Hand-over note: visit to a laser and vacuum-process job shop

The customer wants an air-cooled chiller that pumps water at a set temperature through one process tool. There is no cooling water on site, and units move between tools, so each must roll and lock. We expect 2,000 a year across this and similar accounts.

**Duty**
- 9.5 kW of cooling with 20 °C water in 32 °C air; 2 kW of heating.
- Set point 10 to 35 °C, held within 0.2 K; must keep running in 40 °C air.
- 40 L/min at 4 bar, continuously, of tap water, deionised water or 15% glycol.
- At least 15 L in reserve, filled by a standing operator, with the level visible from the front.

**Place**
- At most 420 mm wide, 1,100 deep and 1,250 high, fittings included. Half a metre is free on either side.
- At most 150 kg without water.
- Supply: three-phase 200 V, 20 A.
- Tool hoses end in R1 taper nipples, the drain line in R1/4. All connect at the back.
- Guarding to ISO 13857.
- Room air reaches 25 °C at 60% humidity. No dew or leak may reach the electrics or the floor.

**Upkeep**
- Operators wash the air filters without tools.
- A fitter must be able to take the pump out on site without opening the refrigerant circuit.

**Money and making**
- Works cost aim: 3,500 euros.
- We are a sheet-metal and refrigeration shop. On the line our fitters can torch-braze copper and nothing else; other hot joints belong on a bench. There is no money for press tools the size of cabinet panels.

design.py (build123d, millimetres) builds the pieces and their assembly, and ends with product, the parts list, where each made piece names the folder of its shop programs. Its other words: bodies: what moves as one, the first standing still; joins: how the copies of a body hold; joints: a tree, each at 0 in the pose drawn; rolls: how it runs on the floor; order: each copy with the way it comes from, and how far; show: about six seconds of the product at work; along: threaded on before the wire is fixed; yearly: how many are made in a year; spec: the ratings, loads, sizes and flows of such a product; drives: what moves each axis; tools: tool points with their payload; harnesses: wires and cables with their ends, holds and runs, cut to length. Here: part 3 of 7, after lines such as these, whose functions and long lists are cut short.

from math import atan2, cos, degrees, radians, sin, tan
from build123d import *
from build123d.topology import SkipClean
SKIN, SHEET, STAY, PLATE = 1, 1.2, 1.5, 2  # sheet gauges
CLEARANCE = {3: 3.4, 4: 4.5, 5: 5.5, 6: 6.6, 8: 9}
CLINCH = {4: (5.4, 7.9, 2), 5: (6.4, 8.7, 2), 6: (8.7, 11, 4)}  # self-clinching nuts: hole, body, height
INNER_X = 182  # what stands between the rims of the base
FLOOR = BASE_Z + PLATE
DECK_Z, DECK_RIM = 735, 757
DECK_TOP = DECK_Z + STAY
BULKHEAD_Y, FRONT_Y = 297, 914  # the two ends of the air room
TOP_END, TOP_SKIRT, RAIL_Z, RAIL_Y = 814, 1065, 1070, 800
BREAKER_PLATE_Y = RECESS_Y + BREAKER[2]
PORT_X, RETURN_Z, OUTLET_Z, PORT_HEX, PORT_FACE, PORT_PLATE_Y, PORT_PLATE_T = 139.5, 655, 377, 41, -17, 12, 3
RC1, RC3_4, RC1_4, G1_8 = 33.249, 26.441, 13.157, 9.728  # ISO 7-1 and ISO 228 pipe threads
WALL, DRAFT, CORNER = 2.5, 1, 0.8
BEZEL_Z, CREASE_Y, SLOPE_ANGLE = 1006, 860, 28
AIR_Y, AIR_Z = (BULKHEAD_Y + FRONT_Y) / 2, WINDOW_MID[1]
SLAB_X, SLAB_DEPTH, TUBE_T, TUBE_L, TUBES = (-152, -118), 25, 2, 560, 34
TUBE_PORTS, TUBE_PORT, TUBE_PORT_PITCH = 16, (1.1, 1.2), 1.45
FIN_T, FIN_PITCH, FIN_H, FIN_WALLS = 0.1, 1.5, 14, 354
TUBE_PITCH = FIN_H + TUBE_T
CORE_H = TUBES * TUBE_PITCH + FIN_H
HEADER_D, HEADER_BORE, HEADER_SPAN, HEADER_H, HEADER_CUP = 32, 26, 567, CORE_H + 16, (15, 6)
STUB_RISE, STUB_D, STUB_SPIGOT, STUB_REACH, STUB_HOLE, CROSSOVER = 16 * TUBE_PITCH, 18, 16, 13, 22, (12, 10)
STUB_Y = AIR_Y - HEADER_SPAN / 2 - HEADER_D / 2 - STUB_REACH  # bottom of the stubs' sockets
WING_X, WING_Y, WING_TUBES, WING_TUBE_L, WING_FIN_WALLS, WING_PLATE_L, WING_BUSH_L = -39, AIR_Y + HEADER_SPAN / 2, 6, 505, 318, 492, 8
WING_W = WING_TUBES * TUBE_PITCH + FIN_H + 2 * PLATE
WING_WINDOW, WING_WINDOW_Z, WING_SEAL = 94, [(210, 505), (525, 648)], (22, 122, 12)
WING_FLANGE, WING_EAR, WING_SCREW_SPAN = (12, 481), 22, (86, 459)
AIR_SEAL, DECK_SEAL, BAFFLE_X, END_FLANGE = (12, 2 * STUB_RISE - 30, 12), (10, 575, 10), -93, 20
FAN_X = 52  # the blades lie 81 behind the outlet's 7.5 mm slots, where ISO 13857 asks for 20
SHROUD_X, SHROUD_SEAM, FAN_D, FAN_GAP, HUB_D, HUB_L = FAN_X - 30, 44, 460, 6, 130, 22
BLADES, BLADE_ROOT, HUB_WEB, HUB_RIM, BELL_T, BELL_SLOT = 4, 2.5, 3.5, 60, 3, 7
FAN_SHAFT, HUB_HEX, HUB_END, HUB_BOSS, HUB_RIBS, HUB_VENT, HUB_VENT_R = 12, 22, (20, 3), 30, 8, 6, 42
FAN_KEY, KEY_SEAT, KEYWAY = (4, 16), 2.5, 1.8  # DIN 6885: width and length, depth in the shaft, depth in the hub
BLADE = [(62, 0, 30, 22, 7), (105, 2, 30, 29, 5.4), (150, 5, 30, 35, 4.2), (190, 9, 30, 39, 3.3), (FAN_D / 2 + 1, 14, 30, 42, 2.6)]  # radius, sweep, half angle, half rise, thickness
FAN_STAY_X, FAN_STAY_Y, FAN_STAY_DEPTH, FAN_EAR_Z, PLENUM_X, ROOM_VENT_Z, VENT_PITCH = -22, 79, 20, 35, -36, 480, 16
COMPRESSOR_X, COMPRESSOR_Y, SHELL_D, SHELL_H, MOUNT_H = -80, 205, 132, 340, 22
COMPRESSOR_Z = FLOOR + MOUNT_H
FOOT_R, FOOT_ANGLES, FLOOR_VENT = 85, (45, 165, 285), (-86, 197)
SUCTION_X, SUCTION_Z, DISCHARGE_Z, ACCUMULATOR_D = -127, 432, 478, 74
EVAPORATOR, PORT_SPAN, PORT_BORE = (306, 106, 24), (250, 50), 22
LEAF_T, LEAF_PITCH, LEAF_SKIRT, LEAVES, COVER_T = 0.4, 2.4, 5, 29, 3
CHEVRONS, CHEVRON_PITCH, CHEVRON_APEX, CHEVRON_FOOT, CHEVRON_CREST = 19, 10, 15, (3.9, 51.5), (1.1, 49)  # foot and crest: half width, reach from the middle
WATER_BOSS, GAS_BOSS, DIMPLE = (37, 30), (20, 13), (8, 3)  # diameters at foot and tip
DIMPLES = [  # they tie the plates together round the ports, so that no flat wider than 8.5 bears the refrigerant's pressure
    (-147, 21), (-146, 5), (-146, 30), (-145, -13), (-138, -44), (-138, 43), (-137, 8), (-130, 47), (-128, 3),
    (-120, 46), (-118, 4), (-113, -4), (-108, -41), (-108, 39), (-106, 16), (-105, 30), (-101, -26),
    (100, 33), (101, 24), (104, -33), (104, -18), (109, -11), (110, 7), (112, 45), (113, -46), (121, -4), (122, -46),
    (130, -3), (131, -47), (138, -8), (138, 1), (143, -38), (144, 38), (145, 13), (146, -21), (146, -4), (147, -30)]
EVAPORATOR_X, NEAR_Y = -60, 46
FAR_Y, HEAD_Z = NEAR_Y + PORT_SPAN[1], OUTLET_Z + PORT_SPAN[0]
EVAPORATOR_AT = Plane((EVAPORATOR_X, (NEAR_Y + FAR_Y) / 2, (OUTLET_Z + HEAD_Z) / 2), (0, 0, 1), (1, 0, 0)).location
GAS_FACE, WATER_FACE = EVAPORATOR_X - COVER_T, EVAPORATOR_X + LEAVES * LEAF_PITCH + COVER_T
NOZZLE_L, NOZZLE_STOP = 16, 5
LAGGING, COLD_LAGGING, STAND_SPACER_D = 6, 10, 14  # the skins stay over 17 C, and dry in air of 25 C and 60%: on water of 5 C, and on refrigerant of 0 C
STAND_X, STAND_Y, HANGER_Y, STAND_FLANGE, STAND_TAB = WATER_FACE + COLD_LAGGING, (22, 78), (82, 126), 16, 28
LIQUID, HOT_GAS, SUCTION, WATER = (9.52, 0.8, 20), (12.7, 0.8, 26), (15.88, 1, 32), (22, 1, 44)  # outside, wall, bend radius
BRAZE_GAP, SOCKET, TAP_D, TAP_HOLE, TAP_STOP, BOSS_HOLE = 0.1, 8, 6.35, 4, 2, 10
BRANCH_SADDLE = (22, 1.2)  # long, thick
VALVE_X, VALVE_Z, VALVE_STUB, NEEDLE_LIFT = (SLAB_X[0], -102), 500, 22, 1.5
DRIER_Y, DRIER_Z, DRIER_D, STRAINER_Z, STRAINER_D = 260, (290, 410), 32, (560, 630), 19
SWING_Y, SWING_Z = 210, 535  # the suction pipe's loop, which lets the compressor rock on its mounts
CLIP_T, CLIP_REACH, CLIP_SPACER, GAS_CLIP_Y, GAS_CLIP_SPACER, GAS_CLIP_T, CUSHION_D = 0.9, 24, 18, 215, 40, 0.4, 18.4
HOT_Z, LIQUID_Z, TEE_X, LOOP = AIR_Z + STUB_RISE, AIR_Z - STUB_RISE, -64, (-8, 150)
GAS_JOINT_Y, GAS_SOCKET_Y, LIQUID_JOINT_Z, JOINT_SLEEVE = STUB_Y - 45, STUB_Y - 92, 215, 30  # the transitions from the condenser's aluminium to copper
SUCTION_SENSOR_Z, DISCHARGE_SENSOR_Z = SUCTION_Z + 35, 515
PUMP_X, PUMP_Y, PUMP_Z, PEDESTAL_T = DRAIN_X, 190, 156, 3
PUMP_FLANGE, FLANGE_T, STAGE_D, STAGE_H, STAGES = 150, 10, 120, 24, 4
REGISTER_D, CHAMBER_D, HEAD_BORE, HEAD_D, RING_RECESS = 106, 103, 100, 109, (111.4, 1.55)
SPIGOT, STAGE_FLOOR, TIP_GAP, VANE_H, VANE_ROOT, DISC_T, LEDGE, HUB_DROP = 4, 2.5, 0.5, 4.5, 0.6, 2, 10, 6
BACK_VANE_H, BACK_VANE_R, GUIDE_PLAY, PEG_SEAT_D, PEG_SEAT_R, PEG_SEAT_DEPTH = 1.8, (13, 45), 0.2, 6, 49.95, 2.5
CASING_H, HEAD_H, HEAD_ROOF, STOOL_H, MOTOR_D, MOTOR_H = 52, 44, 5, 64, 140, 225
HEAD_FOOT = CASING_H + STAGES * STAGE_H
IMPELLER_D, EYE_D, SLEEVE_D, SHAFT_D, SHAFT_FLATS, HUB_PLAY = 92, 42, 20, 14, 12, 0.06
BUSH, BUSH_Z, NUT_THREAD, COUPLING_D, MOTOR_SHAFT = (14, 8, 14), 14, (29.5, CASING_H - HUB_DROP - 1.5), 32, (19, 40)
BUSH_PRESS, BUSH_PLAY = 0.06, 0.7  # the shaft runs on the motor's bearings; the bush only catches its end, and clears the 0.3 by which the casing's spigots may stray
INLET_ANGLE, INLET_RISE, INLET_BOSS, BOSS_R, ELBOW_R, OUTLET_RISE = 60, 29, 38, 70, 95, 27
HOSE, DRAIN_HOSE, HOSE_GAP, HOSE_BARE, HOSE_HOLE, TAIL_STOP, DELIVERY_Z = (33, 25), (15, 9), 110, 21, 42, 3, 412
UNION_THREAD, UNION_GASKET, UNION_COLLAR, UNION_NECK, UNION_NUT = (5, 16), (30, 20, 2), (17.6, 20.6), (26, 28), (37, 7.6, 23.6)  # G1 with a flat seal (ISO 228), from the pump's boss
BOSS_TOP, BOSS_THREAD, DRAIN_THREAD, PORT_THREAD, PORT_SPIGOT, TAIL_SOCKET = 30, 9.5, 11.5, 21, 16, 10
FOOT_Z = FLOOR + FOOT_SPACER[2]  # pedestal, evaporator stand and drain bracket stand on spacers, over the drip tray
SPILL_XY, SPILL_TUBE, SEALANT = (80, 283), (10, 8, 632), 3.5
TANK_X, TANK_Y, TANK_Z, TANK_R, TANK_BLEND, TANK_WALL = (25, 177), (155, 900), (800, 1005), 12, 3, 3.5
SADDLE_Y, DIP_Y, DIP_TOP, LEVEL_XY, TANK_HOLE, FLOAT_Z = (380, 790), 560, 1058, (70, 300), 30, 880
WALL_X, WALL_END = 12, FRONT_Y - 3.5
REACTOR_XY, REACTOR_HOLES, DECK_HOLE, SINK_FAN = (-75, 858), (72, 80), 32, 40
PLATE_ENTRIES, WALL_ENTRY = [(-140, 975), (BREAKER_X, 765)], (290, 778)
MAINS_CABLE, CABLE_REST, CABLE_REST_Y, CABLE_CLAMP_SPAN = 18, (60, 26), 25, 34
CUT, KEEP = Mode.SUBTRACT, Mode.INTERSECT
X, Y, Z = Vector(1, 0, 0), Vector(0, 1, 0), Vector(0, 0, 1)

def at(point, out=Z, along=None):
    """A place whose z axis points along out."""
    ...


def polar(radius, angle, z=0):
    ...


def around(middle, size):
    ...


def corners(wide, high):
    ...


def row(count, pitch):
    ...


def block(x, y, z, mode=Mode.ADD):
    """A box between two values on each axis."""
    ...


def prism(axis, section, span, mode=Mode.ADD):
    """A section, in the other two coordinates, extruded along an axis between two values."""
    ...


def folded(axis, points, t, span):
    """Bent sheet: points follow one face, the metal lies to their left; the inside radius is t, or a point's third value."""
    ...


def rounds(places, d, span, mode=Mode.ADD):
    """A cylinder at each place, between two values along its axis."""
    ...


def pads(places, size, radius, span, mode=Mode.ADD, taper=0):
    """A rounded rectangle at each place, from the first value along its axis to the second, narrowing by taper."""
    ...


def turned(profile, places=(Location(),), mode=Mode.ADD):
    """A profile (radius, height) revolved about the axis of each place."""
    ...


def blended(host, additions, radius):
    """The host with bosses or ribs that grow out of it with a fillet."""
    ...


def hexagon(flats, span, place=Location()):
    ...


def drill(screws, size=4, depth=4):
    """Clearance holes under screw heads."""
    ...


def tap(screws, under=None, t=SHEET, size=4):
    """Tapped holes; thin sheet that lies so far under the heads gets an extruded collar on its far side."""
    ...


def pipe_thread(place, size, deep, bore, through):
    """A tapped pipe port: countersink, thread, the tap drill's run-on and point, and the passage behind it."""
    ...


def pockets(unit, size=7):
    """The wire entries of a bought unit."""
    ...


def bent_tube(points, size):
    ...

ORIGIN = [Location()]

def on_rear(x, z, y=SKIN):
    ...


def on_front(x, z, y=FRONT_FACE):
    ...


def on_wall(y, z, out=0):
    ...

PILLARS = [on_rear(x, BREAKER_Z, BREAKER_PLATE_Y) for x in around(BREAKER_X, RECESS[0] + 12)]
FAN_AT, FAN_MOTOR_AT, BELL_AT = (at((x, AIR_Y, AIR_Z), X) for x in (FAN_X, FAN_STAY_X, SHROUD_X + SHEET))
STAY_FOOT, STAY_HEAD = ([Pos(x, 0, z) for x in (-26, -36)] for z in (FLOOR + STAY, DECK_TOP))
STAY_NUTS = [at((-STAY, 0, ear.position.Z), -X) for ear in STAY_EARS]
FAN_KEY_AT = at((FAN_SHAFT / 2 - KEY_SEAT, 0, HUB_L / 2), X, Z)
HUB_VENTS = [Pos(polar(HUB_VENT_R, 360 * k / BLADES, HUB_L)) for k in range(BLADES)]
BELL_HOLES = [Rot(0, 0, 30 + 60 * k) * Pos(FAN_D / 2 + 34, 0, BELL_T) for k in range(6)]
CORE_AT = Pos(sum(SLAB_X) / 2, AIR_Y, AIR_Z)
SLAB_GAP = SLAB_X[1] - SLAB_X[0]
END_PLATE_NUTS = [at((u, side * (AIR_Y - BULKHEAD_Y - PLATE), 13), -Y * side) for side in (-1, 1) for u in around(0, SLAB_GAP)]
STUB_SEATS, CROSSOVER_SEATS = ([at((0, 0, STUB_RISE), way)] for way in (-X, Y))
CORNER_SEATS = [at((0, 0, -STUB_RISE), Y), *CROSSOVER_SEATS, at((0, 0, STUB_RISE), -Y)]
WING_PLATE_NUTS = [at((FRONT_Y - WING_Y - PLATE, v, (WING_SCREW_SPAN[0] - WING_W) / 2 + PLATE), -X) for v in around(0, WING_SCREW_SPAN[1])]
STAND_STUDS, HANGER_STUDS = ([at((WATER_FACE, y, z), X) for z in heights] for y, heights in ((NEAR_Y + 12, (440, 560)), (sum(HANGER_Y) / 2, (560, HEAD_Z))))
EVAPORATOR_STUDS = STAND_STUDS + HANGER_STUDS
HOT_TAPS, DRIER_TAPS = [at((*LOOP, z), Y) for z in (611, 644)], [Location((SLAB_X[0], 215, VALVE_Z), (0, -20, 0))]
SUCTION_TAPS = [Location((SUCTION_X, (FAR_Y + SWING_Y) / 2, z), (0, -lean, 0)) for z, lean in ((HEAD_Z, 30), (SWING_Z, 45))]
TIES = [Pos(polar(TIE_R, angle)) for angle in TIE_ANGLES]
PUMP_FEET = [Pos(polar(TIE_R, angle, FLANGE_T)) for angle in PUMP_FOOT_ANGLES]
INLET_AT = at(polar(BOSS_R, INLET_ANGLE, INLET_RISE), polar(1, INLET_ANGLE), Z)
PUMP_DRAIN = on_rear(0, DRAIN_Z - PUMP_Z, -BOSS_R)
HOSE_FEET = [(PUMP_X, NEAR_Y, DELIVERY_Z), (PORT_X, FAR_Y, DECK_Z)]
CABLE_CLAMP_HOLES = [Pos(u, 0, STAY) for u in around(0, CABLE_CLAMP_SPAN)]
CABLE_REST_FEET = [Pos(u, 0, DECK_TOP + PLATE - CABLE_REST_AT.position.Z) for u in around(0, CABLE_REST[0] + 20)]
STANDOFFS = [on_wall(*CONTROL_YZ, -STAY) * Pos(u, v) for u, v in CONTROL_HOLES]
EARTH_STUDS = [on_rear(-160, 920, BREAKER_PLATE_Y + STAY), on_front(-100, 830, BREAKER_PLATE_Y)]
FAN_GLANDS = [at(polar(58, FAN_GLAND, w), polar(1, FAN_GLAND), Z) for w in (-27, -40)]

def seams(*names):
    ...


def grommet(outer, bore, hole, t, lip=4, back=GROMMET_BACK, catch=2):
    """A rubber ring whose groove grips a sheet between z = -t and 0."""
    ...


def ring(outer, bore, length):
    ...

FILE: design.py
def make_electrical_wall():
    """Carries the electrics and keeps the tank's side away from them."""
    top, wet = RAIL_Z - SHEET, WALL_X + STAY
    with BuildPart() as part:
        folded("y", [(WALL_X, 1000), (WALL_X, DECK_TOP), (WALL_X + 25, DECK_TOP)], STAY, (5, WALL_END))
        folded("y", [(wet, 990), (wet, top), (WALL_X - 18, top)], STAY, (5, RAIL_Y + 6))
        prism("x", [(RAIL_Y, 990), (WALL_END, 990), (WALL_END, 1020), (CREASE_Y - 10, 1050), (RAIL_Y, 1050)], (WALL_X, wet))
        drill(seams("wall foot"))
        tap(seams("top rail", "rear head"), SHEET, STAY)
        tap(seams("rail") + seams("straps")[:2], 1, STAY)
        tap(seams("wall ties", "units"), 2, STAY)
        tap(seams("breaker plate side", "pipe stay"), STAY, STAY)
        rounds(STANDOFFS, 4.2, (0, STAY), CUT)
        rounds([on_wall(*WALL_ENTRY)], DECK_HOLE, (-STAY, 0), CUT)
    return part.part


def make_wall_sealant():
    """A bead along the electrical wall's foot and up its front end, so that water on the deck stays on the tank's side."""
    bend, rim = 2 * STAY, FRONT_Y - STAY
    with BuildPart() as part:
        prism("y", [(WALL_X - SEALANT, DECK_TOP), (WALL_X + bend - 1, DECK_TOP), (WALL_X + bend - 1, DECK_TOP + bend), (WALL_X, DECK_TOP + bend), (WALL_X, DECK_TOP + bend + SEALANT)], (5, WALL_END))
        rounds([on_front(WALL_X + bend, DECK_TOP + bend, 0)], 2 * bend, (0, WALL_END), CUT)
        prism("x", [(WALL_END, DECK_TOP), (rim, DECK_TOP, STAY), (rim, DECK_RIM), (WALL_END, DECK_RIM)], (WALL_X - SEALANT, WALL_X + bend))
    return part.part

def make_cable_rest():
    """Carries the mains cable's clamp in line with its entry; the cores rise from there to the terminals."""
    half, foot = CABLE_REST[0] / 2, CABLE_REST_FEET[0].position.Z
    with BuildPart() as part:
        folded("y", [(half + 18, foot), (half, foot), (half, 0), (-half, 0), (-half, foot), (-half - 18, foot)], PLATE, around(0, CABLE_REST[1]))
        drill(CABLE_REST_FEET)
        tap(CABLE_CLAMP_HOLES)
    return part.part


def make_cable_clamp():
    r, end = MAINS_CABLE / 2, CABLE_CLAMP_SPAN / 2 + 6
    with BuildPart() as part:
        folded("y", [(-end, 0), (-r, 0), (-r, 2 * r - 2, r - 1), (r, 2 * r - 2, r - 1), (r, 0), (end, 0)], STAY, (-7, 7))
        drill(CABLE_CLAMP_HOLES)
    return part.part


def make_breaker_plate():
    y = BREAKER_PLATE_Y
    with BuildPart() as part:
        folded("x", [(y, 1060), (y, DECK_TOP), (y + 20, DECK_TOP)], STAY, (-178, WALL_X - 4))
        folded("z", [(-20, y), (WALL_X, y), (WALL_X, y + 18)], STAY, (DECK_TOP + 10, 1055))
        drill(seams("breaker plate foot", "breaker plate side"))
        tap(seams("breaker", "terminals", "plate ties"), 2, STAY)
        rounds(EARTH_STUDS, 5, (0, STAY), CUT)
        tap(PILLARS, 0, STAY)
        rounds([on_rear(x, z, y) for x, z in PLATE_ENTRIES], DECK_HOLE, (-STAY, 0), CUT)
    return part.part


def make_top_rail():
    with BuildPart() as part:
        folded("x", [(RAIL_Y + 11, RAIL_Z - 14), (RAIL_Y + 11, RAIL_Z), (RAIL_Y - 14, RAIL_Z)], SHEET, (-INNER_X, INNER_X + 2))
        drill(seams("top rail"))
        tap(seams("left head")[1:], SKIN)
        tap(seams("bezel"), WALL)
    return part.part


def make_deck_grommet():
    return grommet(40, 24, DECK_HOLE, STAY, lip=3)


# ======== Fan


def make_shroud():
    lip = SHROUD_SEAM + 8
    with BuildPart() as part:
        folded("z", [(lip, FRONT_Y), (SHROUD_X, FRONT_Y), (SHROUD_X, BULKHEAD_Y), (lip, BULKHEAD_Y)], SHEET, (FLOOR + 4, DECK_Z - 4))
        folded("y", [(lip, DECK_Z), (SHROUD_X, DECK_Z), (SHROUD_X, FLOOR), (lip, FLOOR)], SHEET, (BULKHEAD_Y + 22, FRONT_Y - 22))
        rounds([BELL_AT], FAN_D + 2 * FAN_GAP + 40, (-2, 0), CUT)
        drill(seams("shroud foot", "shroud rear"))
        tap(seams("shroud front"), SHEET)
        tap(seams("shroud head"), STAY)
        pads(seams("wall foot")[2:], (6, 10), 0, (-8, 0), CUT)  # clears the deck's collars
        tap(seams("bell mouth"), BELL_T)
    return part.part


def make_bell_mouth():
    """Radial slots keep it centred on the fan, however much it shrinks in the mould or grows in the warm air."""
    r, rim, long = FAN_D / 2 + FAN_GAP, FAN_D / 2 + 42, 60
    with BuildPart() as part:
        turned([(rim, 0), (rim, BELL_T), (r + BELL_T + 1, BELL_T, 16), (r + BELL_T, long), (r, long), (r + 1, 0, 16 + BELL_T)])
        with BuildSketch(Plane.XY.offset(BELL_T)), Locations(*[hole * Pos(0, 0, -BELL_T) for hole in BELL_HOLES]):
            SlotOverall(BELL_SLOT, CLEARANCE[4])
        extrude(amount=-BELL_T, mode=CUT)
    return part.part


def make_fan_stay():
    """A channel, deep enough for the fan to sway at about 40 Hz, well above its 23 turns a second."""
    with BuildPart() as part:
        folded("z", [(-FAN_STAY_DEPTH, -18), (0, -18), (0, 18), (-FAN_STAY_DEPTH, 18)], STAY, (FLOOR + 5, DECK_Z - 5))
        folded("y", [(-43, FLOOR), (0, FLOOR), (0, DECK_Z), (-43, DECK_Z)], STAY, (-14, 14))
        rounds(STAY_NUTS, CLINCH[5][0], (-STAY, 0), CUT)
        tap(STAY_HEAD, STAY, STAY)
        drill(STAY_FOOT)
    return part.part


def make_fan_motor():
    """Ears on z = 0, shaft toward +z."""
    with BuildPart() as part:
        turned([(0, -56), (20, -56, 2), (20, -50), (58, -50, 8), (58, 40, 8), (20, 40), (20, 48, 2), (0, 48)])
        rounds(FAN_GLANDS, 11, (-2, 6))
        pads([Pos(0, v) for v in (-FAN_EAR_Z, FAN_EAR_Z)], (2 * FAN_STAY_Y + 20, 22), 8, (0, 3))
        drill([Pos(u, v, 3) for u, v in corners(2 * FAN_STAY_Y, 2 * FAN_EAR_Z)], 5)
        turned([(0, -50), (7.55, -50), (7.55, -30), (30.5, -30), (30.5, 20), (7.55, 20), (7.55, 48), (0, 48)], mode=CUT)
    return part.part


def make_fan_rotor():
    seat, r = FAN_X - FAN_STAY_X, FAN_SHAFT / 2 - 0.01
    end = seat + HUB_L - 1
    with BuildPart() as part:
        turned([(0, -49.9), (7.5, -49.9), (7.5, -29.9), (30, -29.9), (30, 19.9), (7.5, 19.9), (7.5, seat), (r, seat), (r, end), (4, end), (4, end + 13), (0, end + 13)])
        add(Pos(0, 0, seat) * FAN_KEY_AT * parallel_key(*FAN_KEY), mode=CUT)
    return part.part


def parallel_key(wide, long):
    with BuildPart() as part:
        with BuildSketch():
            SlotOverall(long, wide)
        extrude(amount=wide)
    return part.part


def hub_blank():
    """A hexagon with both ends turned round: the flats drive the plastic, the shoulders hold it endwise."""
    d, long = HUB_END
    with BuildPart() as part:
        hexagon(HUB_HEX, (long, HUB_L - long))
        rounds(ORIGIN, d, (0, HUB_L))
    return part.part


def make_fan_hub():
    """Moulded into the propeller, so that key and nut bear on metal."""
    r = FAN_SHAFT / 2
    with BuildPart() as part:
        add(hub_blank())
        turned([(0, 0), (r + 0.3, 0), (r, 0.3), (r, HUB_L), (0, HUB_L)], mode=CUT)
        block((0, r + KEYWAY), around(0, FAN_KEY[0]), (0, HUB_L), CUT)
    return part.part


def blade_face(side=-1, chord=1):
    """A swept, cambered face of a blade; side -1 looks toward the motor."""
    return Face.make_surface_from_array_of_points([[polar(radius, sweep + half * s, (HUB_L + side * thick) / 2 - rise * (s + 0.2 * (1 - s * s))) for s in row(5, chord / 2)]
                                                   for radius, sweep, half, rise, thick in BLADE])


def make_propeller():
    """Four tapering blades on a ribbed hub, whose rim is drafted away from both their faces; holes in its web let air pass the motor."""
    # At 1400 rpm the root bears 8 MPa and the tip grows 0.4; a blade's first mode is 64 Hz
    r, boss, (low, high), web, between = HUB_D / 2, HUB_BOSS / 2, around(HUB_L / 2, HUB_RIM), HUB_L - HUB_WEB, [Rot(0, 0, 180 / BLADES)]
    with BuildPart() as blade:
        extrude(blade_face(), HUB_L, Z)
        turned([(r - 2, -FAN_D), (FAN_D / 2, -FAN_D), (FAN_D / 2, FAN_D), (r - 2, FAN_D)], between, KEEP)
        extrude(blade_face(1, 1.1), HUB_L, Z, mode=CUT)
    with BuildPart() as relief:
        with PolarLocations(0, BLADES), Locations((0, 0, -1.5 * BLADE_ROOT)):
            add(extrude(blade_face(), HUB_RIM, -Z, mode=Mode.PRIVATE))
        turned([(0, low), (r - 1.3, low), (r - 0.7, high), (0, high)], between, CUT)
    with BuildPart() as part:
        turned([(0, 0), (boss - 0.3, 0), (boss, web, 1), (r - 4, web, 1), (r - 3.6, low), (r, low), (r - 0.6, high), (r - 3.6, high), (r - 3.9, HUB_L, 1), (0, HUB_L)], between)
        with PolarLocations(0, BLADES):
            add(blade.part)
        fillet(part.edges(Select.NEW).filter_by(lambda edge: edge.length > r), BLADE_ROOT)
        add(relief.part, mode=CUT)
        pads(PolarLocations((r + boss) / 2 - 2, HUB_RIBS, 180 / HUB_RIBS).locations, (r - boss - 2, 2.2), 0, (HUB_L - 3, 4), taper=0.6)
        add(hub_blank(), mode=CUT)
        rounds(HUB_VENTS, HUB_VENT, (-HUB_WEB, 0), CUT)
    return part.part


# ======== Condenser: two brazed aluminium slabs behind the side filter and a wing behind the front grilles
# The gas passes the inner slab, rises through the wing, and returns through the outer slab. Of the fan's 0.85 m3/s, 0.08 cool the motors and inverters;
# 21 m2 of fin and tube in the rest, at 32 C, reject 13.3 kW while the gas condenses at about 54 C and 3.4 MPa.
# The furnace leaves all 3003 soft, with a yield of 40 MPa; at 41.5 bar the tubes' webs bear 13 MPa, their walls 16, the headers 21.
# In air above 40 C the inverter must slow the compressor to stay under 3.9 MPa; about 6.5 kW of cooling remain at 45 C.


def make_flat_tube(long):
    """Multiport extrusion, bought cut to length."""
    with BuildPart() as part:
        with BuildSketch(Plane.XZ):
            SlotOverall(SLAB_DEPTH, TUBE_T)
            with GridLocations(TUBE_PORT_PITCH, 0, TUBE_PORTS, 1):
                Rectangle(*TUBE_PORT, mode=CUT)
        extrude(amount=long / 2, both=True)
    return part.part


def make_fin(walls=FIN_WALLS):
    """A strip folded to a square wave, the first crest on top."""
    half, upper, lower = FIN_T / 2, [], []
    for k in range(walls):
        way = 1 if k % 2 == 0 else -1
        upper += [(k * FIN_PITCH - way * half, FIN_T if 0 < k < walls - 1 else 0), (k * FIN_PITCH - way * half, FIN_H)][::way]
        lower += [(k * FIN_PITCH + way * half, 0), (k * FIN_PITCH + way * half, FIN_H - FIN_T)][::way]
    with BuildPart() as part:
        extrude(Plane.XZ * Face(Wire.make_polygon(upper + lower[::-1])), SLAB_DEPTH, Y, clean=False)
    return part.part


def make_wing_fin():
    return make_fin(WING_FIN_WALLS)


def header(holes=(), d=0, tubes=TUBES, long=HEADER_H):
    """A tube, in one bay from each slot to the next."""
    bays = [-long / 2, *row(tubes, TUBE_PITCH), long / 2]
    with BuildPart() as openings:
        with BuildSketch(Plane.YZ):
            with GridLocations(0, TUBE_PITCH, 1, tubes):
                SlotOverall(SLAB_DEPTH + BRAZE_GAP, TUBE_T + BRAZE_GAP)
        extrude(amount=HEADER_D)
        if holes:
            rounds(holes, d + BRAZE_GAP, (HEADER_BORE / 3, HEADER_D))
    with BuildPart() as part, SkipClean():
        add([Pos(0, 0, low) * ring(HEADER_D, HEADER_BORE, high - low) for low, high in zip(bays, bays[1:])], clean=False)
        add(openings.part, clean=False, mode=CUT)
    return part.part


def make_rear_header():
    return header(STUB_SEATS, STUB_SPIGOT)


def make_front_header():
    return header(CROSSOVER_SEATS, CROSSOVER[0])


def make_corner_header():
    """Feeds the wing at its foot; at its head the wing's outlet passes through it."""
    return header(CORNER_SEATS, CROSSOVER[0])


def make_wing_header():
    return header(tubes=WING_TUBES, long=WING_W)


def make_wing_bush():
    """Takes a crossover in the end of a wing header."""
    return ring(HEADER_BORE - BRAZE_GAP, CROSSOVER[0] + BRAZE_GAP, WING_BUSH_L)  # without the rings of filler wire laid on both its joints


def make_wing_plate():
    """Closes a side of the wing and carries it: the flange lies on the front frame and is screwed to it by two ears, so that the crossovers bear neither weight nor the seals' push."""
    (flange, long), front = WING_FLANGE, FRONT_Y - WING_Y
    with BuildPart() as part:
        pads(ORIGIN, (HEADER_D, WING_PLATE_L), 0, (0, PLATE))
        folded("y", [(front, PLATE - WING_EAR), (front, PLATE), (0, PLATE)], PLATE, around(0, long))
        block((0, front), around(0, long - 2 * WING_EAR), (PLATE - WING_EAR, PLATE - flange), CUT)
        rounds([Pos(0, v) for v in around(0, 2 * STUB_RISE)], HEADER_D + BRAZE_GAP, (0, PLATE), CUT)
        rounds(WING_PLATE_NUTS, CLINCH[4][0], (-PLATE, 0), CUT)
    return part.part


def make_header_plug(rim=0):
    """A cup drawn from brazing sheet, which brings its own filler; it is pushed in until flush with the header's end, z = 0."""
    r, (deep, bend) = HEADER_BORE / 2, HEADER_CUP
    with BuildPart() as part:
        turned([(0, -deep), (r, -deep, bend + PLATE), (r, rim), (r - PLATE, rim), (r - PLATE, PLATE - deep, bend), (0, PLATE - deep)])
    return part.part


def make_crossover(slab=SLAB_X[1]):
    """From the inner face of a wing bush into the front header of a slab."""
    return ring(*CROSSOVER, WING_X - WING_W / 2 + WING_BUSH_L - slab - HEADER_BORE / 2 + 2)


def make_long_crossover():
    return make_crossover(SLAB_X[0])


def stub(size):
    """A socket for a transition's aluminium end, which stops at z = 0; the shoulder sits on the header, and the mouth stands 13 clear of the bulkhead for the torch."""
    d, wall, _ = size
    r, spigot, socket, end = STUB_D / 2, STUB_SPIGOT / 2, (d + BRAZE_GAP) / 2, -STUB_REACH - 6
    with BuildPart() as part:
        turned([(d / 2 - wall, end), (spigot - 0.4, end), (spigot, end + 0.4), (spigot, -STUB_REACH), (r, -STUB_REACH), (r, 9.5), (r - 0.5, 10), (socket + 0.5, 10), (socket, 9.5),
                (socket, 0), (d / 2 - wall, 0)])
    return part.part


def make_gas_stub():
    return stub(HOT_GAS)


def make_liquid_stub():
    return stub(LIQUID)


def make_end_plate():
    """Ties both slabs, screws to bulkhead and front frame, and keeps air from passing round the core."""
    end, side, lee = AIR_Y - BULKHEAD_Y, SLAB_GAP / 2 + HEADER_D / 2 + 4, BAFFLE_X - CORE_AT.position.X
    with BuildPart() as part:
        folded("x", [(-end, END_FLANGE), (-end, 0), (end, 0), (end, END_FLANGE)], PLATE, (-side, side))
        folded("y", [(0, 0), (lee, 0), (lee, END_FLANGE)], PLATE, (5 - end, end - 5))
        rounds([Pos(u, v) for u, v in corners(SLAB_GAP, HEADER_SPAN)], HEADER_D + BRAZE_GAP, (0, PLATE), CUT)
        rounds(END_PLATE_NUTS, CLINCH[4][0], (-PLATE, 0), CUT)
    return part.part


def make_air_baffle():
    """Closes the gap between the base and the lower end plate, so that the fan cannot draw air under the condenser."""
    x, top = BAFFLE_X + 0.5, AIR_Z - CORE_H / 2 - 8
    with BuildPart() as part:
        folded("y", [(x, top), (x, FLOOR), (x + 21, FLOOR)], SHEET, (BULKHEAD_Y + 22, FRONT_Y - 22))
        block((x, x + SHEET), (BULKHEAD_Y + 1, FRONT_Y - 1), (FLOOR + 4, top))
        drill(seams("baffle"))
    return part.part


def make_air_seal():
    """Sponge strip between the headers and the wall beside them."""
    with BuildPart() as part:
        pads(ORIGIN, AIR_SEAL[:2], 0, (0, AIR_SEAL[2]))
    return part.part


def make_wing_seal():
    """Sponge strip between a wing header and the front frame."""
    with BuildPart() as part:
        pads(ORIGIN, WING_SEAL[:2], 0, (0, WING_SEAL[2]))
    return part.part


def make_deck_seal():
    """Sponge strip under the deck; the upper end plate's flange presses into it."""
    with BuildPart() as part:
        pads(ORIGIN, DECK_SEAL[:2], 0, (0, DECK_SEAL[2]))
    return part.part


# ======== Compressor, bought


def make_compressor():
    """Hermetic rotary compressor with its suction accumulator; the feet stand on z = 0."""
    r, top = SHELL_D / 2, DISCHARGE_Z - COMPRESSOR_Z
    side = Vector(SUCTION_X - COMPRESSOR_X, FAR_Y - COMPRESSOR_Y)
    mouth, way = SUCTION_Z - COMPRESSOR_Z, side.normalized()
    hot, cold, can = (HOT_GAS[0] + BRAZE_GAP) / 2, (SUCTION[0] + BRAZE_GAP) / 2, ACCUMULATOR_D / 2
    with BuildPart() as part:
        turned([(0, -8), (r, -8, 25), (r, SHELL_H - 45), (r + 1.5, SHELL_H - 45), (r + 1.5, SHELL_H, 28), (8, SHELL_H), (8, top + SOCKET), (0, top + SOCKET)])
        pads([Rot(0, 0, angle) * Pos(FOOT_R - 20, 0) for angle in FOOT_ANGLES], (70, 30), 14, (0, 3))
        rounds([Pos(polar(FOOT_R, angle)) for angle in FOOT_ANGLES], 16, (0, 3), CUT)
        pads([Pos(28, 16)], (34, 44), 6, (SHELL_H - 5, SHELL_H + 26))  # terminal cover
        pockets("Compressor")
        # Sump, bearings, cylinder, stator bore and discharge space
        turned([(0, -4), (r - 4, -4, 21), (r - 4, 30), (10.05, 30), (10.05, 50), (28, 50), (28, 80), (10.05, 80), (10.05, 125), (18, 125), (20, 95), (r - 4, 95), (r - 4, 140), (31, 140),
                (31, 260), (r - 4, 260), (r - 4, SHELL_H - 4, 24), (5.5, SHELL_H - 4), (5.5, top), (hot, top), (hot, top + SOCKET), (0, top + SOCKET)], mode=CUT)
        rounds([Pos(way * -23)], 9, (79, 96), CUT)
        rounds([Pos(way * -48)], 12, (29, 96), CUT)
        turned([(7, 98), (can, 112, 10), (can, mouth - 28, 10), (9.5, mouth - 12), (9.5, mouth + SOCKET), (cold, mouth + SOCKET), (cold, mouth), (7, mouth), (7, mouth - 13),
                (can - 2, mouth - 29, 8), (can - 2, 113.5, 8), (7, 100.5)], [Pos(side)])
        bent_tube([side + Z * 240, side + Z * 65, way * (r - 3) + Z * 65], (17, 1.5, 25))
        rounds([at(Z * 65, way, Z)], 14, (20, r), CUT)
        pads([at(Z * 210, way, Z)], (20, 16), 0, (r - 1.5, side.length - can + 1.5))  # strap
    return part.part


def make_compressor_rotor():
    with BuildPart() as part:
        rounds(ORIGIN, 20, (20, 255))
        rounds([Pos(4.5, 0)], 46.8, (50.05, 79.95))  # roller on its eccentric
        rounds(ORIGIN, 60, (145, 255))
        rounds(PolarLocations(20, 4).locations, 8, (145, 255), CUT)
    return part.part


def make_accumulator_lagging():
    """Foam tape over the accumulator, the suction pipe's end and its thermistor; z as for the compressor."""
    mouth, sensor, way = SUCTION_Z - COMPRESSOR_Z, SUCTION_SENSOR_Z - COMPRESSOR_Z, Vector(COMPRESSOR_X - SUCTION_X, COMPRESSOR_Y - FAR_Y)
    r, pipe_r, top = ACCUMULATOR_D / 2, SUCTION[0] / 2, SUCTION_SENSOR_Z - COMPRESSOR_Z + 17
    with BuildPart() as part:
        turned([(9, 88), (r + COLD_LAGGING, 105.5, 20), (r + COLD_LAGGING, mouth - 22, 20), (9.5 + LAGGING, mouth - 4), (9.5 + LAGGING, top), (pipe_r, top), (pipe_r, mouth + SOCKET),
                (9.5, mouth + SOCKET), (9.5, mouth - 12), (r, mouth - 28, 10), (r, 112, 10), (9, 98.9)])
        rounds([Pos(0, pipe_r + 3, sensor)], 6 + 2 * LAGGING, (-17, 17))
        rounds([Pos(0, 0, sensor)], SUCTION[0], (-17, 17), CUT)
        add(Pos(0, 0, sensor) * make_thermistor(SUCTION), mode=CUT)
        rounds([at((0, 0, sensor + 5), Y)], 6, (pipe_r + 3, r), CUT)  # for the thermistor's lead
        pads([at(Z * 210, way, Z)], (21, 17), 0, (0, 2 * r), CUT)  # round the strap
        block((-r, r), (-2 * r, NEAR_Y - FAR_Y + LIQUID[0] / 2 + LAGGING), around(OUTLET_Z - COMPRESSOR_Z, 30), CUT)  # thinner beside the expansion pipe
    return part.part


def make_rubber_mount():
    with BuildPart() as part:
        turned([(4.5, 0), (15, 0), (15, 7), (12, 11), (15, 15), (15, MOUNT_H), (8, MOUNT_H), (8, MOUNT_H + 3), (11, MOUNT_H + 3), (9, MOUNT_H + 8), (4.5, MOUNT_H + 8)])
    return part.part


# ======== Evaporator: pressed chevron plates, copper brazed
# The ribs run out to the skirt, and their crossings braze 4.7% of the field: 55 MPa at 26 bar without the fillets, and a burst above 100 bar

WATER_PORTS = [Pos(side * PORT_SPAN[0] / 2, side * PORT_SPAN[1] / 2) for side in (1, -1)]
GAS_PORTS = [Pos(side * PORT_SPAN[0] / 2, -side * PORT_SPAN[1] / 2) for side in (1, -1)]


def chevron_plate(holes, skirt=LEAF_SKIRT):
    """A tray in whose skirt the next one nests; the water ports, ribs and dimples rise to touch that plate."""
    long, wide, corner = EVAPORATOR
    rise, flare = LEAF_PITCH - LEAF_T, -degrees(atan2(LEAF_T, LEAF_PITCH))
    inset = LEAF_T * (1 - LEAF_T / LEAF_PITCH)
    with BuildPart() as rib:
        for z, half, reach in ((0, *CHEVRON_FOOT), (rise, *CHEVRON_CREST)):
            tail = CHEVRON_APEX - reach * tan(radians(30))
            with BuildSketch(Plane.XY.offset(z)):
                Polygon((CHEVRON_APEX + half, 0), (tail + half, reach), (tail - half, reach), (CHEVRON_APEX - half, 0), (tail - half, -reach), (tail + half, -reach), align=None)
        loft(ruled=True)
    with BuildPart() as part:
        for less, z, mode in ((0, 0, Mode.ADD), (inset, LEAF_T, CUT)):
            with BuildPart(mode=mode) as tray:
                pads(ORIGIN, (long - 2 * less, wide - 2 * less), corner - less, (z, skirt + z), taper=flare)
                fillet(tray.edges().group_by(Axis.Z)[0], 3 * LEAF_T - z)
        for z, mode in ((LEAF_T, Mode.ADD), (0, CUT)):
            with Locations(*[(u, 0, z) for u in row(CHEVRONS, CHEVRON_PITCH)]):
                add(rib.part, mode=mode)
            for (foot, tip), places in ((WATER_BOSS, WATER_PORTS), (GAS_BOSS, GAS_PORTS), (DIMPLE, [Pos(*dimple) for dimple in DIMPLES])):
                turned([(0, z), (foot / 2, z), (tip / 2, z + rise), (0, z + rise)], places, mode)
        if holes:
            rounds(holes, PORT_BORE, (0, LEAF_SKIRT), CUT)
    return part.part


def make_gas_plate():
    return chevron_plate(WATER_PORTS + GAS_PORTS)


def make_water_plate():
    with BuildPart() as part:
        mirror(make_gas_plate(), Plane.YZ)
    return part.part


def make_last_plate():
    """Its gas ports stay unpierced; their bosses bear on the cover."""
    return chevron_plate(WATER_PORTS)


def make_gas_cover():
    long, wide, corner = EVAPORATOR
    with BuildPart() as part:
        pads(ORIGIN, (long, wide), corner, (0, COVER_T))
        rounds(GAS_PORTS, 18 + BRAZE_GAP, (0, COVER_T), CUT)
        rounds([Pos(u + CHEVRON_APEX, 0) for u in row(CHEVRONS, CHEVRON_PITCH)], 3, (0, COVER_T), CUT)  # vents the dry hollows under the first ribs
    return part.part


def make_water_cover():
    long, wide, corner = EVAPORATOR
    with BuildPart() as part:
        pads(ORIGIN, (long - 2, wide - 2), corner - 1, (0, COVER_T))
        rounds(WATER_PORTS, 23 + BRAZE_GAP, (0, COVER_T), CUT)
    return part.part


def nozzle(size, spigot):
    d, wall, _ = size
    socket, outer = (d + BRAZE_GAP) / 2, spigot / 2 + 2.5
    with BuildPart() as part:
        turned([(d / 2 - wall, 0.2 - COVER_T), (spigot / 2 - 0.3, 0.2 - COVER_T), (spigot / 2, 0.5 - COVER_T), (spigot / 2, 0), (outer, 0), (outer, 3), (socket + 1.5, 6),
                (socket + 1.5, NOZZLE_L), (socket + 0.4, NOZZLE_L), (socket, NOZZLE_L - 0.4), (socket, NOZZLE_STOP), (d / 2 - wall, NOZZLE_STOP)])
    return part.part


def make_water_nozzle():
    return nozzle(WATER, 23)


def make_feed_nozzle():
    return nozzle(LIQUID, 18)


def make_suction_nozzle():
    return nozzle(SUCTION, 18)


def make_evaporator_jacket():
    """Foam tape wound round the stack and over both its covers."""
    long, wide, corner = EVAPORATOR
    top, rim = WATER_FACE - EVAPORATOR_X, COLD_LAGGING + 1
    with BuildPart() as part:
        pads(ORIGIN, (long + 2 * rim, wide + 2 * rim), corner + rim, (-COVER_T - COLD_LAGGING, top + COLD_LAGGING))
        fillet(part.edges().filter_by(Plane.XY), COLD_LAGGING)
        rounds(WATER_PORTS, 29, (top, top + COLD_LAGGING), CUT)
        rounds([EVAPORATOR_AT.inverse() * stud for stud in EVAPORATOR_STUDS], STAND_SPACER_D, (0, COLD_LAGGING), CUT)
        pads(ORIGIN, (long + 1.6, wide + 1.6), corner + 0.8, (-COVER_T, top), CUT)
        rounds(GAS_PORTS, 24, (-COVER_T - COLD_LAGGING, 0), CUT)
    return part.part


def make_evaporator_stand():
    """Carries the evaporator's weight; plastic spacers keep it off the cold cover."""
    x, (back, front) = STAND_X, STAND_Y
    with BuildPart() as part:
        folded("z", [(x + STAND_FLANGE, front), (x, front), (x, back), (x + STAND_FLANGE, back)], PLATE, (FOOT_Z + 6, 580))
        folded("y", [(x, 130), (x, FOOT_Z), (x + STAND_TAB, FOOT_Z)], PLATE, (back + 5, front - 5))
        rounds(STAND_STUDS, CLEARANCE[6], (0, COLD_LAGGING + PLATE), CUT)
        drill(seams("stand foot"))
    return part.part


def make_evaporator_hanger():
    """Ties the evaporator's head to the deck, so that stand, stack and hanger span from floor to deck as one post; its wide holes take up the stack of sizes."""
    x, (back, front) = STAND_X, HANGER_Y
    with BuildPart() as part:
        folded("z", [(x + STAND_FLANGE, front), (x, front), (x, back), (x + STAND_FLANGE, back)], PLATE, (HANGER_STUDS[0].position.Z - 15, DECK_Z - 6))
        folded("y", [(x + STAND_TAB, DECK_Z), (x, DECK_Z), (x, 700)], PLATE, (back + 5, front - 5))
        rounds(HANGER_STUDS, 8, (0, COLD_LAGGING + PLATE), CUT)
        tap(seams("hanger"))
    return part.part

# ======== Refrigerant pipes and valves

PIPES = {
    "discharge": [(COMPRESSOR_X, COMPRESSOR_Y, DISCHARGE_Z), (COMPRESSOR_X, COMPRESSOR_Y, 565), (*LOOP, 565), (*LOOP, HOT_Z), (TEE_X + SOCKET, LOOP[1], HOT_Z)],
    "condenser": [(TEE_X - SOCKET, LOOP[1], HOT_Z), (SLAB_X[1], LOOP[1], HOT_Z), (SLAB_X[1], GAS_SOCKET_Y, HOT_Z)],
    "gas transition": [(SLAB_X[1], GAS_JOINT_Y, HOT_Z), (SLAB_X[1], STUB_Y, HOT_Z)],
    "liquid transition": [(SLAB_X[0], STUB_Y, LIQUID_Z), (SLAB_X[0], DRIER_Y, LIQUID_Z), (SLAB_X[0], DRIER_Y, LIQUID_JOINT_Z)],
    "liquid tail": [(SLAB_X[0], DRIER_Y, LIQUID_JOINT_Z), (SLAB_X[0], DRIER_Y, DRIER_Z[0])],
    "drier": [(SLAB_X[0], DRIER_Y, DRIER_Z[1]), (SLAB_X[0], DRIER_Y, VALVE_Z), (VALVE_X[0], NEAR_Y + VALVE_STUB, VALVE_Z)],
    "strainer": [(TEE_X, LOOP[1], HOT_Z - SOCKET), (TEE_X, LOOP[1], STRAINER_Z[1])],
    "bypass": [(TEE_X, LOOP[1], STRAINER_Z[0]), (TEE_X, LOOP[1], VALVE_Z), (VALVE_X[1], 120, VALVE_Z), (VALVE_X[1], NEAR_Y + VALVE_STUB, VALVE_Z)],
    "expansion": [(VALVE_X[0], NEAR_Y, VALVE_Z - VALVE_STUB), (VALVE_X[0], NEAR_Y, OUTLET_Z), (VALVE_X[1] - SOCKET, NEAR_Y, OUTLET_Z)],
    "hot gas": [(VALVE_X[1], NEAR_Y, VALVE_Z - VALVE_STUB), (VALVE_X[1], NEAR_Y, OUTLET_Z + SOCKET)],
    "feed": [(VALVE_X[1] + SOCKET, NEAR_Y, OUTLET_Z), (GAS_FACE - NOZZLE_STOP, NEAR_Y, OUTLET_Z)],
    "suction": [(GAS_FACE - NOZZLE_STOP, FAR_Y, HEAD_Z), *[(SUCTION_X, y, z) for y, z in ((FAR_Y, HEAD_Z), (SWING_Y, HEAD_Z), (SWING_Y, SWING_Z), (FAR_Y, SWING_Z), (FAR_Y, SUCTION_Z))]],
    "delivery": [(PUMP_X, PUMP_Y - BOSS_R - UNION_COLLAR[1], PUMP_Z + HEAD_FOOT + OUTLET_RISE), (PUMP_X, NEAR_Y, PUMP_Z + HEAD_FOOT + OUTLET_RISE), HOSE_FEET[0]],
    "inlet": [(PUMP_X, NEAR_Y, DELIVERY_Z + HOSE_GAP), (PUMP_X, NEAR_Y, HEAD_Z), (WATER_FACE + NOZZLE_STOP, NEAR_Y, HEAD_Z)],
    "outlet": [(WATER_FACE + NOZZLE_STOP, FAR_Y, OUTLET_Z), (PORT_X, FAR_Y, OUTLET_Z), (PORT_X, PORT_PLATE_Y + 4, OUTLET_Z)],
    "return": [(PORT_X, PORT_PLATE_Y + 4, RETURN_Z), (PORT_X, FAR_Y, RETURN_Z), HOSE_FEET[1]],
    "dip": [(PORT_X, FAR_Y, DECK_Z + HOSE_GAP), (PORT_X, FAR_Y, DIP_TOP), (PORT_X, DIP_Y, DIP_TOP), (PORT_X, DIP_Y, TANK_Z[0] + 50)],
}


def pipe(name, size, taps=(), hole=TAP_HOLE):
    with BuildPart() as part:
        bent_tube(PIPES[name], size)
        if taps:
            rounds(taps, hole, (0, size[0]), CUT)
    return part.part


def make_discharge_pipe():
    return pipe("discharge", HOT_GAS, HOT_TAPS)


def make_condenser_pipe():
    return pipe("condenser", HOT_GAS)


def make_transition(name, size):
    """The aluminium half of a bought transition. Its maker flash-welds it to the copper tail, and shrinks a sleeve over the weld to keep it dry."""
    return pipe(name, (size[0], 1.5, size[2]))


def make_gas_tail():
    """The gas transition's copper half, from the weld to its expanded socket."""
    (d, wall, _), socket, stop = HOT_GAS, (HOT_GAS[0] + BRAZE_GAP) / 2, GAS_JOINT_Y - GAS_SOCKET_Y
    with BuildPart() as part:
        turned([(d / 2 - wall, 0), (d / 2, 0), (d / 2, stop - 3), (socket + wall, stop), (socket + wall, stop + SOCKET), (socket, stop + SOCKET), (socket, stop), (d / 2 - wall, stop)])
    return part.part


def make_drier_pipe():
    return pipe("drier", LIQUID, DRIER_TAPS)


def make_strainer_pipe():
    return pipe("strainer", LIQUID)


def make_bypass_pipe():
    return pipe("bypass", LIQUID)


def make_expansion_pipe():
    return pipe("expansion", LIQUID)


def make_hot_gas_pipe():
    return pipe("hot gas", LIQUID)


def make_feed_pipe():
    return pipe("feed", LIQUID)


def make_suction_pipe():
    return pipe("suction", SUCTION, SUCTION_TAPS)


def make_lagging(name, size, bare, taps=(), hole=0):
    """Foam tape against condensation; bare: what stays uncovered at the two ends."""
    first, *middle, last = map(Vector, PIPES[name])
    points = [first + (middle[0] - first).normalized() * bare[0], *middle, last + (middle[-1] - last).normalized() * bare[1]]
    with BuildPart() as part:
        bent_tube(points, (size[0] + 2 * LAGGING, LAGGING, size[2]))
        if taps:
            rounds(taps, hole, (0, size[0] + LAGGING), CUT)
    return part.part


def make_feed_lagging():
    """Foam tape over the feed tee, pipe and nozzle, from just before the tee."""
    run, end, tee = [at((0, 0, 0), X)], GAS_FACE - COLD_LAGGING - VALVE_X[1], LIQUID[0] + 2.4
    with BuildPart() as part:
        rounds(run, tee + 2 * LAGGING, (-2 * SOCKET - 1, end))
        rounds(run, tee, (-2 * SOCKET - 1, end), CUT)
        rounds(run, tee + 0.8, (end - NOZZLE_L, end), CUT)
        rounds(ORIGIN, LIQUID[0] + 2, (0, 2 * SOCKET), CUT)
    return part.part


def make_valve_lagging():
    """Foam tape over the cooling valve's body and outlet, up to its coil."""
    leg, end = LIQUID[0] / 2 + 1, -VALVE_STUB - SOCKET - 1
    with BuildPart() as part:
        turned([(leg, end), (10 + LAGGING, end, 4), (10 + COLD_LAGGING, -12), (10 + COLD_LAGGING, 17), (10, 17), (10, -12), (leg, -12)])
        rounds([at((0, 0, 0), Y)], 2 * leg, (0, VALVE_STUB), CUT)
    return part.part


def make_pipe_clip(d, t=CLIP_T):
    """P-clip: its doubled tab lies on z = 0, and the pipe runs along y."""
    loop = [at((CLIP_REACH, 0, d / 2 + 2 * t), Y)]
    with BuildPart() as part:
        rounds(loop, d + 4 * t - 0.2, (-6, 6))
        block((-6, CLIP_REACH), (-6, 6), (0, 2 * t))
        rounds(loop, d, (-6, 6), CUT)
        drill([Pos(0, 0, 2 * t)])
    return part.part


def make_tee(run, branch):
    """Capillary tee: run along x, branch along +z."""
    legs = [(at((0, 0, 0), X), run), (at((0, 0, 0), -X), run), (Location(), branch)]
    with BuildPart() as part:
        rounds([legs[0][0]], run[0] + 2.4, around(0, 4 * SOCKET))
        rounds(ORIGIN, branch[0] + 2, (0, 2 * SOCKET))
        rounds([legs[0][0]], run[0] - 1.2, around(0, 4 * SOCKET), CUT)
        rounds(ORIGIN, branch[0] - 1.6, (0, 2 * SOCKET), CUT)
        for place, size in legs:
            rounds([place], size[0] + BRAZE_GAP, (SOCKET, 2 * SOCKET), CUT)
    return part.part


def spun_shell(d, span):
    """A drier or strainer with a socket at each end."""
    r, long, socket = d / 2, span[1] - span[0], (LIQUID[0] + BRAZE_GAP) / 2
    with BuildPart() as part:
        turned([(socket, -SOCKET), (6, -SOCKET), (6, 6), (r, r + 4, 6), (r, long - r - 4, 6), (6, long - 6), (6, long + SOCKET), (socket, long + SOCKET), (socket, long), (4, long),
                (4, long - 6), (r - 1.5, long - r - 5), (r - 1.5, r + 5), (4, 6), (4, 0), (socket, 0)])
    return part.part


def make_expansion_valve():
    """Inlet along +y, seat and outlet below, the rotor's can above."""
    legs = [at((0, 0, 0), Y), at((0, 0, 0), -Z)]
    with BuildPart() as part:
        turned([(0, -12), (10, -12), (10, 18), (8.5, 18), (8.5, 60, 5), (0, 60)])
        rounds(legs, LIQUID[0] + 2, (0, VALVE_STUB + SOCKET))
        rounds(legs, LIQUID[0] + BRAZE_GAP, (VALVE_STUB, VALVE_STUB + SOCKET), CUT)
        rounds(legs[:1], 7.5, (0, VALVE_STUB), CUT)
        turned([(0, -VALVE_STUB), (3.8, -VALVE_STUB), (3.8, -9), (1.5, -8), (1.5, -5), (5.5, -5), (5.5, 5), (2.55, 5), (2.55, 22), (7.5, 22), (7.5, 46 + NEEDLE_LIFT), (0, 46 + NEEDLE_LIFT)], mode=CUT)
    return part.part


def make_valve_needle():
    """Drawn half open."""
    seat = NEEDLE_LIFT - 5
    with BuildPart() as part:
        turned([(0, seat - 2), (0.5, seat - 2), (2.5, seat + 2), (2.5, 24), (7.2, 24), (7.2, 46), (0, 46)])
    return part.part


def make_valve_coil():
    with BuildPart() as part:
        turned([(8.5, 18), (19, 18, 2), (19, 46, 2), (8.5, 46)])
        block((-7, 7), (-26, -15), (24, 40))
    return part.part


def make_branch_saddle(size):
    """Brazed over a hole in a pipe that runs along y; its socket takes a 1/4 inch tail."""
    (long, thick), stop, run = BRANCH_SADDLE, size[0] / 2 + TAP_STOP, [at((0, 0, 0), Y)]
    with BuildPart() as part:
        rounds(run, size[0] + 2 * thick, around(0, long))
        block((-long, long), (-long, long), (1, long), KEEP)
        rounds(ORIGIN, TAP_D + 2 * thick, (1, stop + SOCKET))
        rounds(run, size[0], around(0, long), CUT)
        rounds(ORIGIN, TAP_HOLE, (0, stop), CUT)
        rounds(ORIGIN, TAP_D + BRAZE_GAP, (stop, stop + SOCKET), CUT)
    return part.part


def tapping(d, long):
    """A sensor can on a 1/4 inch tail, which ends at z = 0."""
    with BuildPart() as part:
        turned([(2, 0), (TAP_D / 2, 0), (TAP_D / 2, 22), (d / 2, 22, 1), (d / 2, 22 + long, 2), (d / 4, 22 + long), (d / 4, 30 + long), (0, 30 + long), (0, 24), (2, 24)])
    return part.part


def make_pressure_switch():
    return tapping(22, 20)


def make_gas_pressure_sensor():
    return tapping(18, 26)


def make_charging_valve():
    """1/4 inch flare with core and cap."""
    with BuildPart() as part:
        turned([(2, 0), (TAP_D / 2, 0), (TAP_D / 2, 22), (5.5, 22), (5.5, 42, 1), (0, 42), (0, 24), (2, 24)])
        hexagon(12, (25, 29))
        hexagon(13, (33, 40))
    return part.part


def make_thermistor(size):
    """A thermistor in a copper well, whose saddle lies on the pipe."""
    with BuildPart() as part:
        rounds(ORIGIN, size[0] + 1.2, (-8, 8))
        rounds([Pos(0, size[0] / 2 + 3)], 6, (-14, 14))
        rounds(ORIGIN, size[0], (-15, 15), CUT)
        block((-12, 12), (-12, 1), (-9, 9), CUT)
    return part.part


# ======== Pump: four stages on an upright shaft


def seal_face(top):
    """The top of a casing ring from outside in: joint face, recess for a 106 x 2 O-ring, lead-in to the register."""
    (d, deep), r = RING_RECESS, REGISTER_D / 2
    return [(STAGE_D / 2, top), (d / 2, top), (d / 2, top - deep), (r + 0.3, top - deep), (r, top - deep - 0.3)]


def spigot_face():
    """The underside of a casing ring from inside out; the spigot centres it in the ring below."""
    r = REGISTER_D / 2 - 0.05
    return [(r - 0.5, -SPIGOT), (r, 0.5 - SPIGOT), (r, 0), (STAGE_D / 2, 0)]


def pump_casing_body():
    """Suction chamber with foot flange, two port bosses and the seat of the foot bush."""
    seat, top, step = (BUSH[0] - BUSH_PRESS) / 2, BUSH_Z + BUSH[2], CASING_H - SPIGOT - 2
    with BuildPart() as chamber:
        turned([(0, 7), (47, 7, 3), (50, 0), (PUMP_FLANGE / 2, 0), (PUMP_FLANGE / 2, FLANGE_T), (STAGE_D / 2, FLANGE_T, 1), *seal_face(CASING_H), (REGISTER_D / 2, step),
                (CHAMBER_D / 2, step), (CHAMBER_D / 2, 12, 2), (11, 12, 2), (11, top), (seat + 0.3, top), (seat, top - 1), (seat, BUSH_Z), (0, BUSH_Z)])
    with BuildPart() as bosses:
        rounds([INLET_AT], INLET_BOSS, (-20, 0))
        pads([INLET_AT * Pos(-10.5, 0)], (21, INLET_BOSS), 0, (-20, 0))
        pads([PUMP_DRAIN * Pos(0, -2)], (22, 26), 8, (-18, 0))
        rounds(ORIGIN, STAGE_D - 6, (0, CASING_H), CUT)
    with BuildPart() as part:
        blended(chamber.part, bosses.part, 0.8)
        block((-12, 12), (-PUMP_FLANGE, -BOSS_R), (0, CASING_H), CUT)
    return part.part


def make_pump_casing():
    with BuildPart() as part:
        add(pump_casing_body())
        rounds([INLET_AT], RC3_4, (-25, 0), CUT)
        pipe_thread(PUMP_DRAIN, RC1_4, DRAIN_THREAD, 7, 22)
        rounds(TIES, 8, (0, FLANGE_T), CUT)
        drill(PUMP_FEET, 6, FLANGE_T)
    return part.part


def make_stage_casing():
    """The floor carries the impeller's eye; the guide rests on the ledge, with its peg in a notch."""
    floor = STAGE_FLOOR - SPIGOT
    with BuildPart() as part:
        turned([(EYE_D / 2, -SPIGOT), *spigot_face(), *seal_face(STAGE_H), (REGISTER_D / 2, LEDGE), (CHAMBER_D / 2, LEDGE), (CHAMBER_D / 2, floor, 3), (EYE_D / 2, floor)])
        rounds([Pos(PEG_SEAT_R, 0, LEDGE)], PEG_SEAT_D, (-PEG_SEAT_DEPTH, 0), CUT)
    return part.part


def vanes(count, points, span):
    """Curved vanes 2 thick, each an arc through three points (radius, angle)."""
    with BuildSketch() as sketch:
        with PolarLocations(0, count):
            SlotArc(Edge.make_three_point_arc(*[polar(*point) for point in points]), 2)
    prism("z", sketch.sketch, span)


def vane_roots(part, z):
    """The edges at which vanes stand on a disc's face at this height."""
    face = part.faces().filter_by_position(Axis.Z, z - 0.01, z + 0.01).sort_by(SortBy.AREA)[-1]
    return [edge for root in face.inner_wires() if len(root.edges()) > 1 for edge in root.edges()]


def shaft_section():
    with BuildSketch() as sketch:
        Circle(SHAFT_D / 2)
        Rectangle(SHAFT_FLATS, 2 * SHAFT_D, mode=KEEP)
    return sketch.sketch
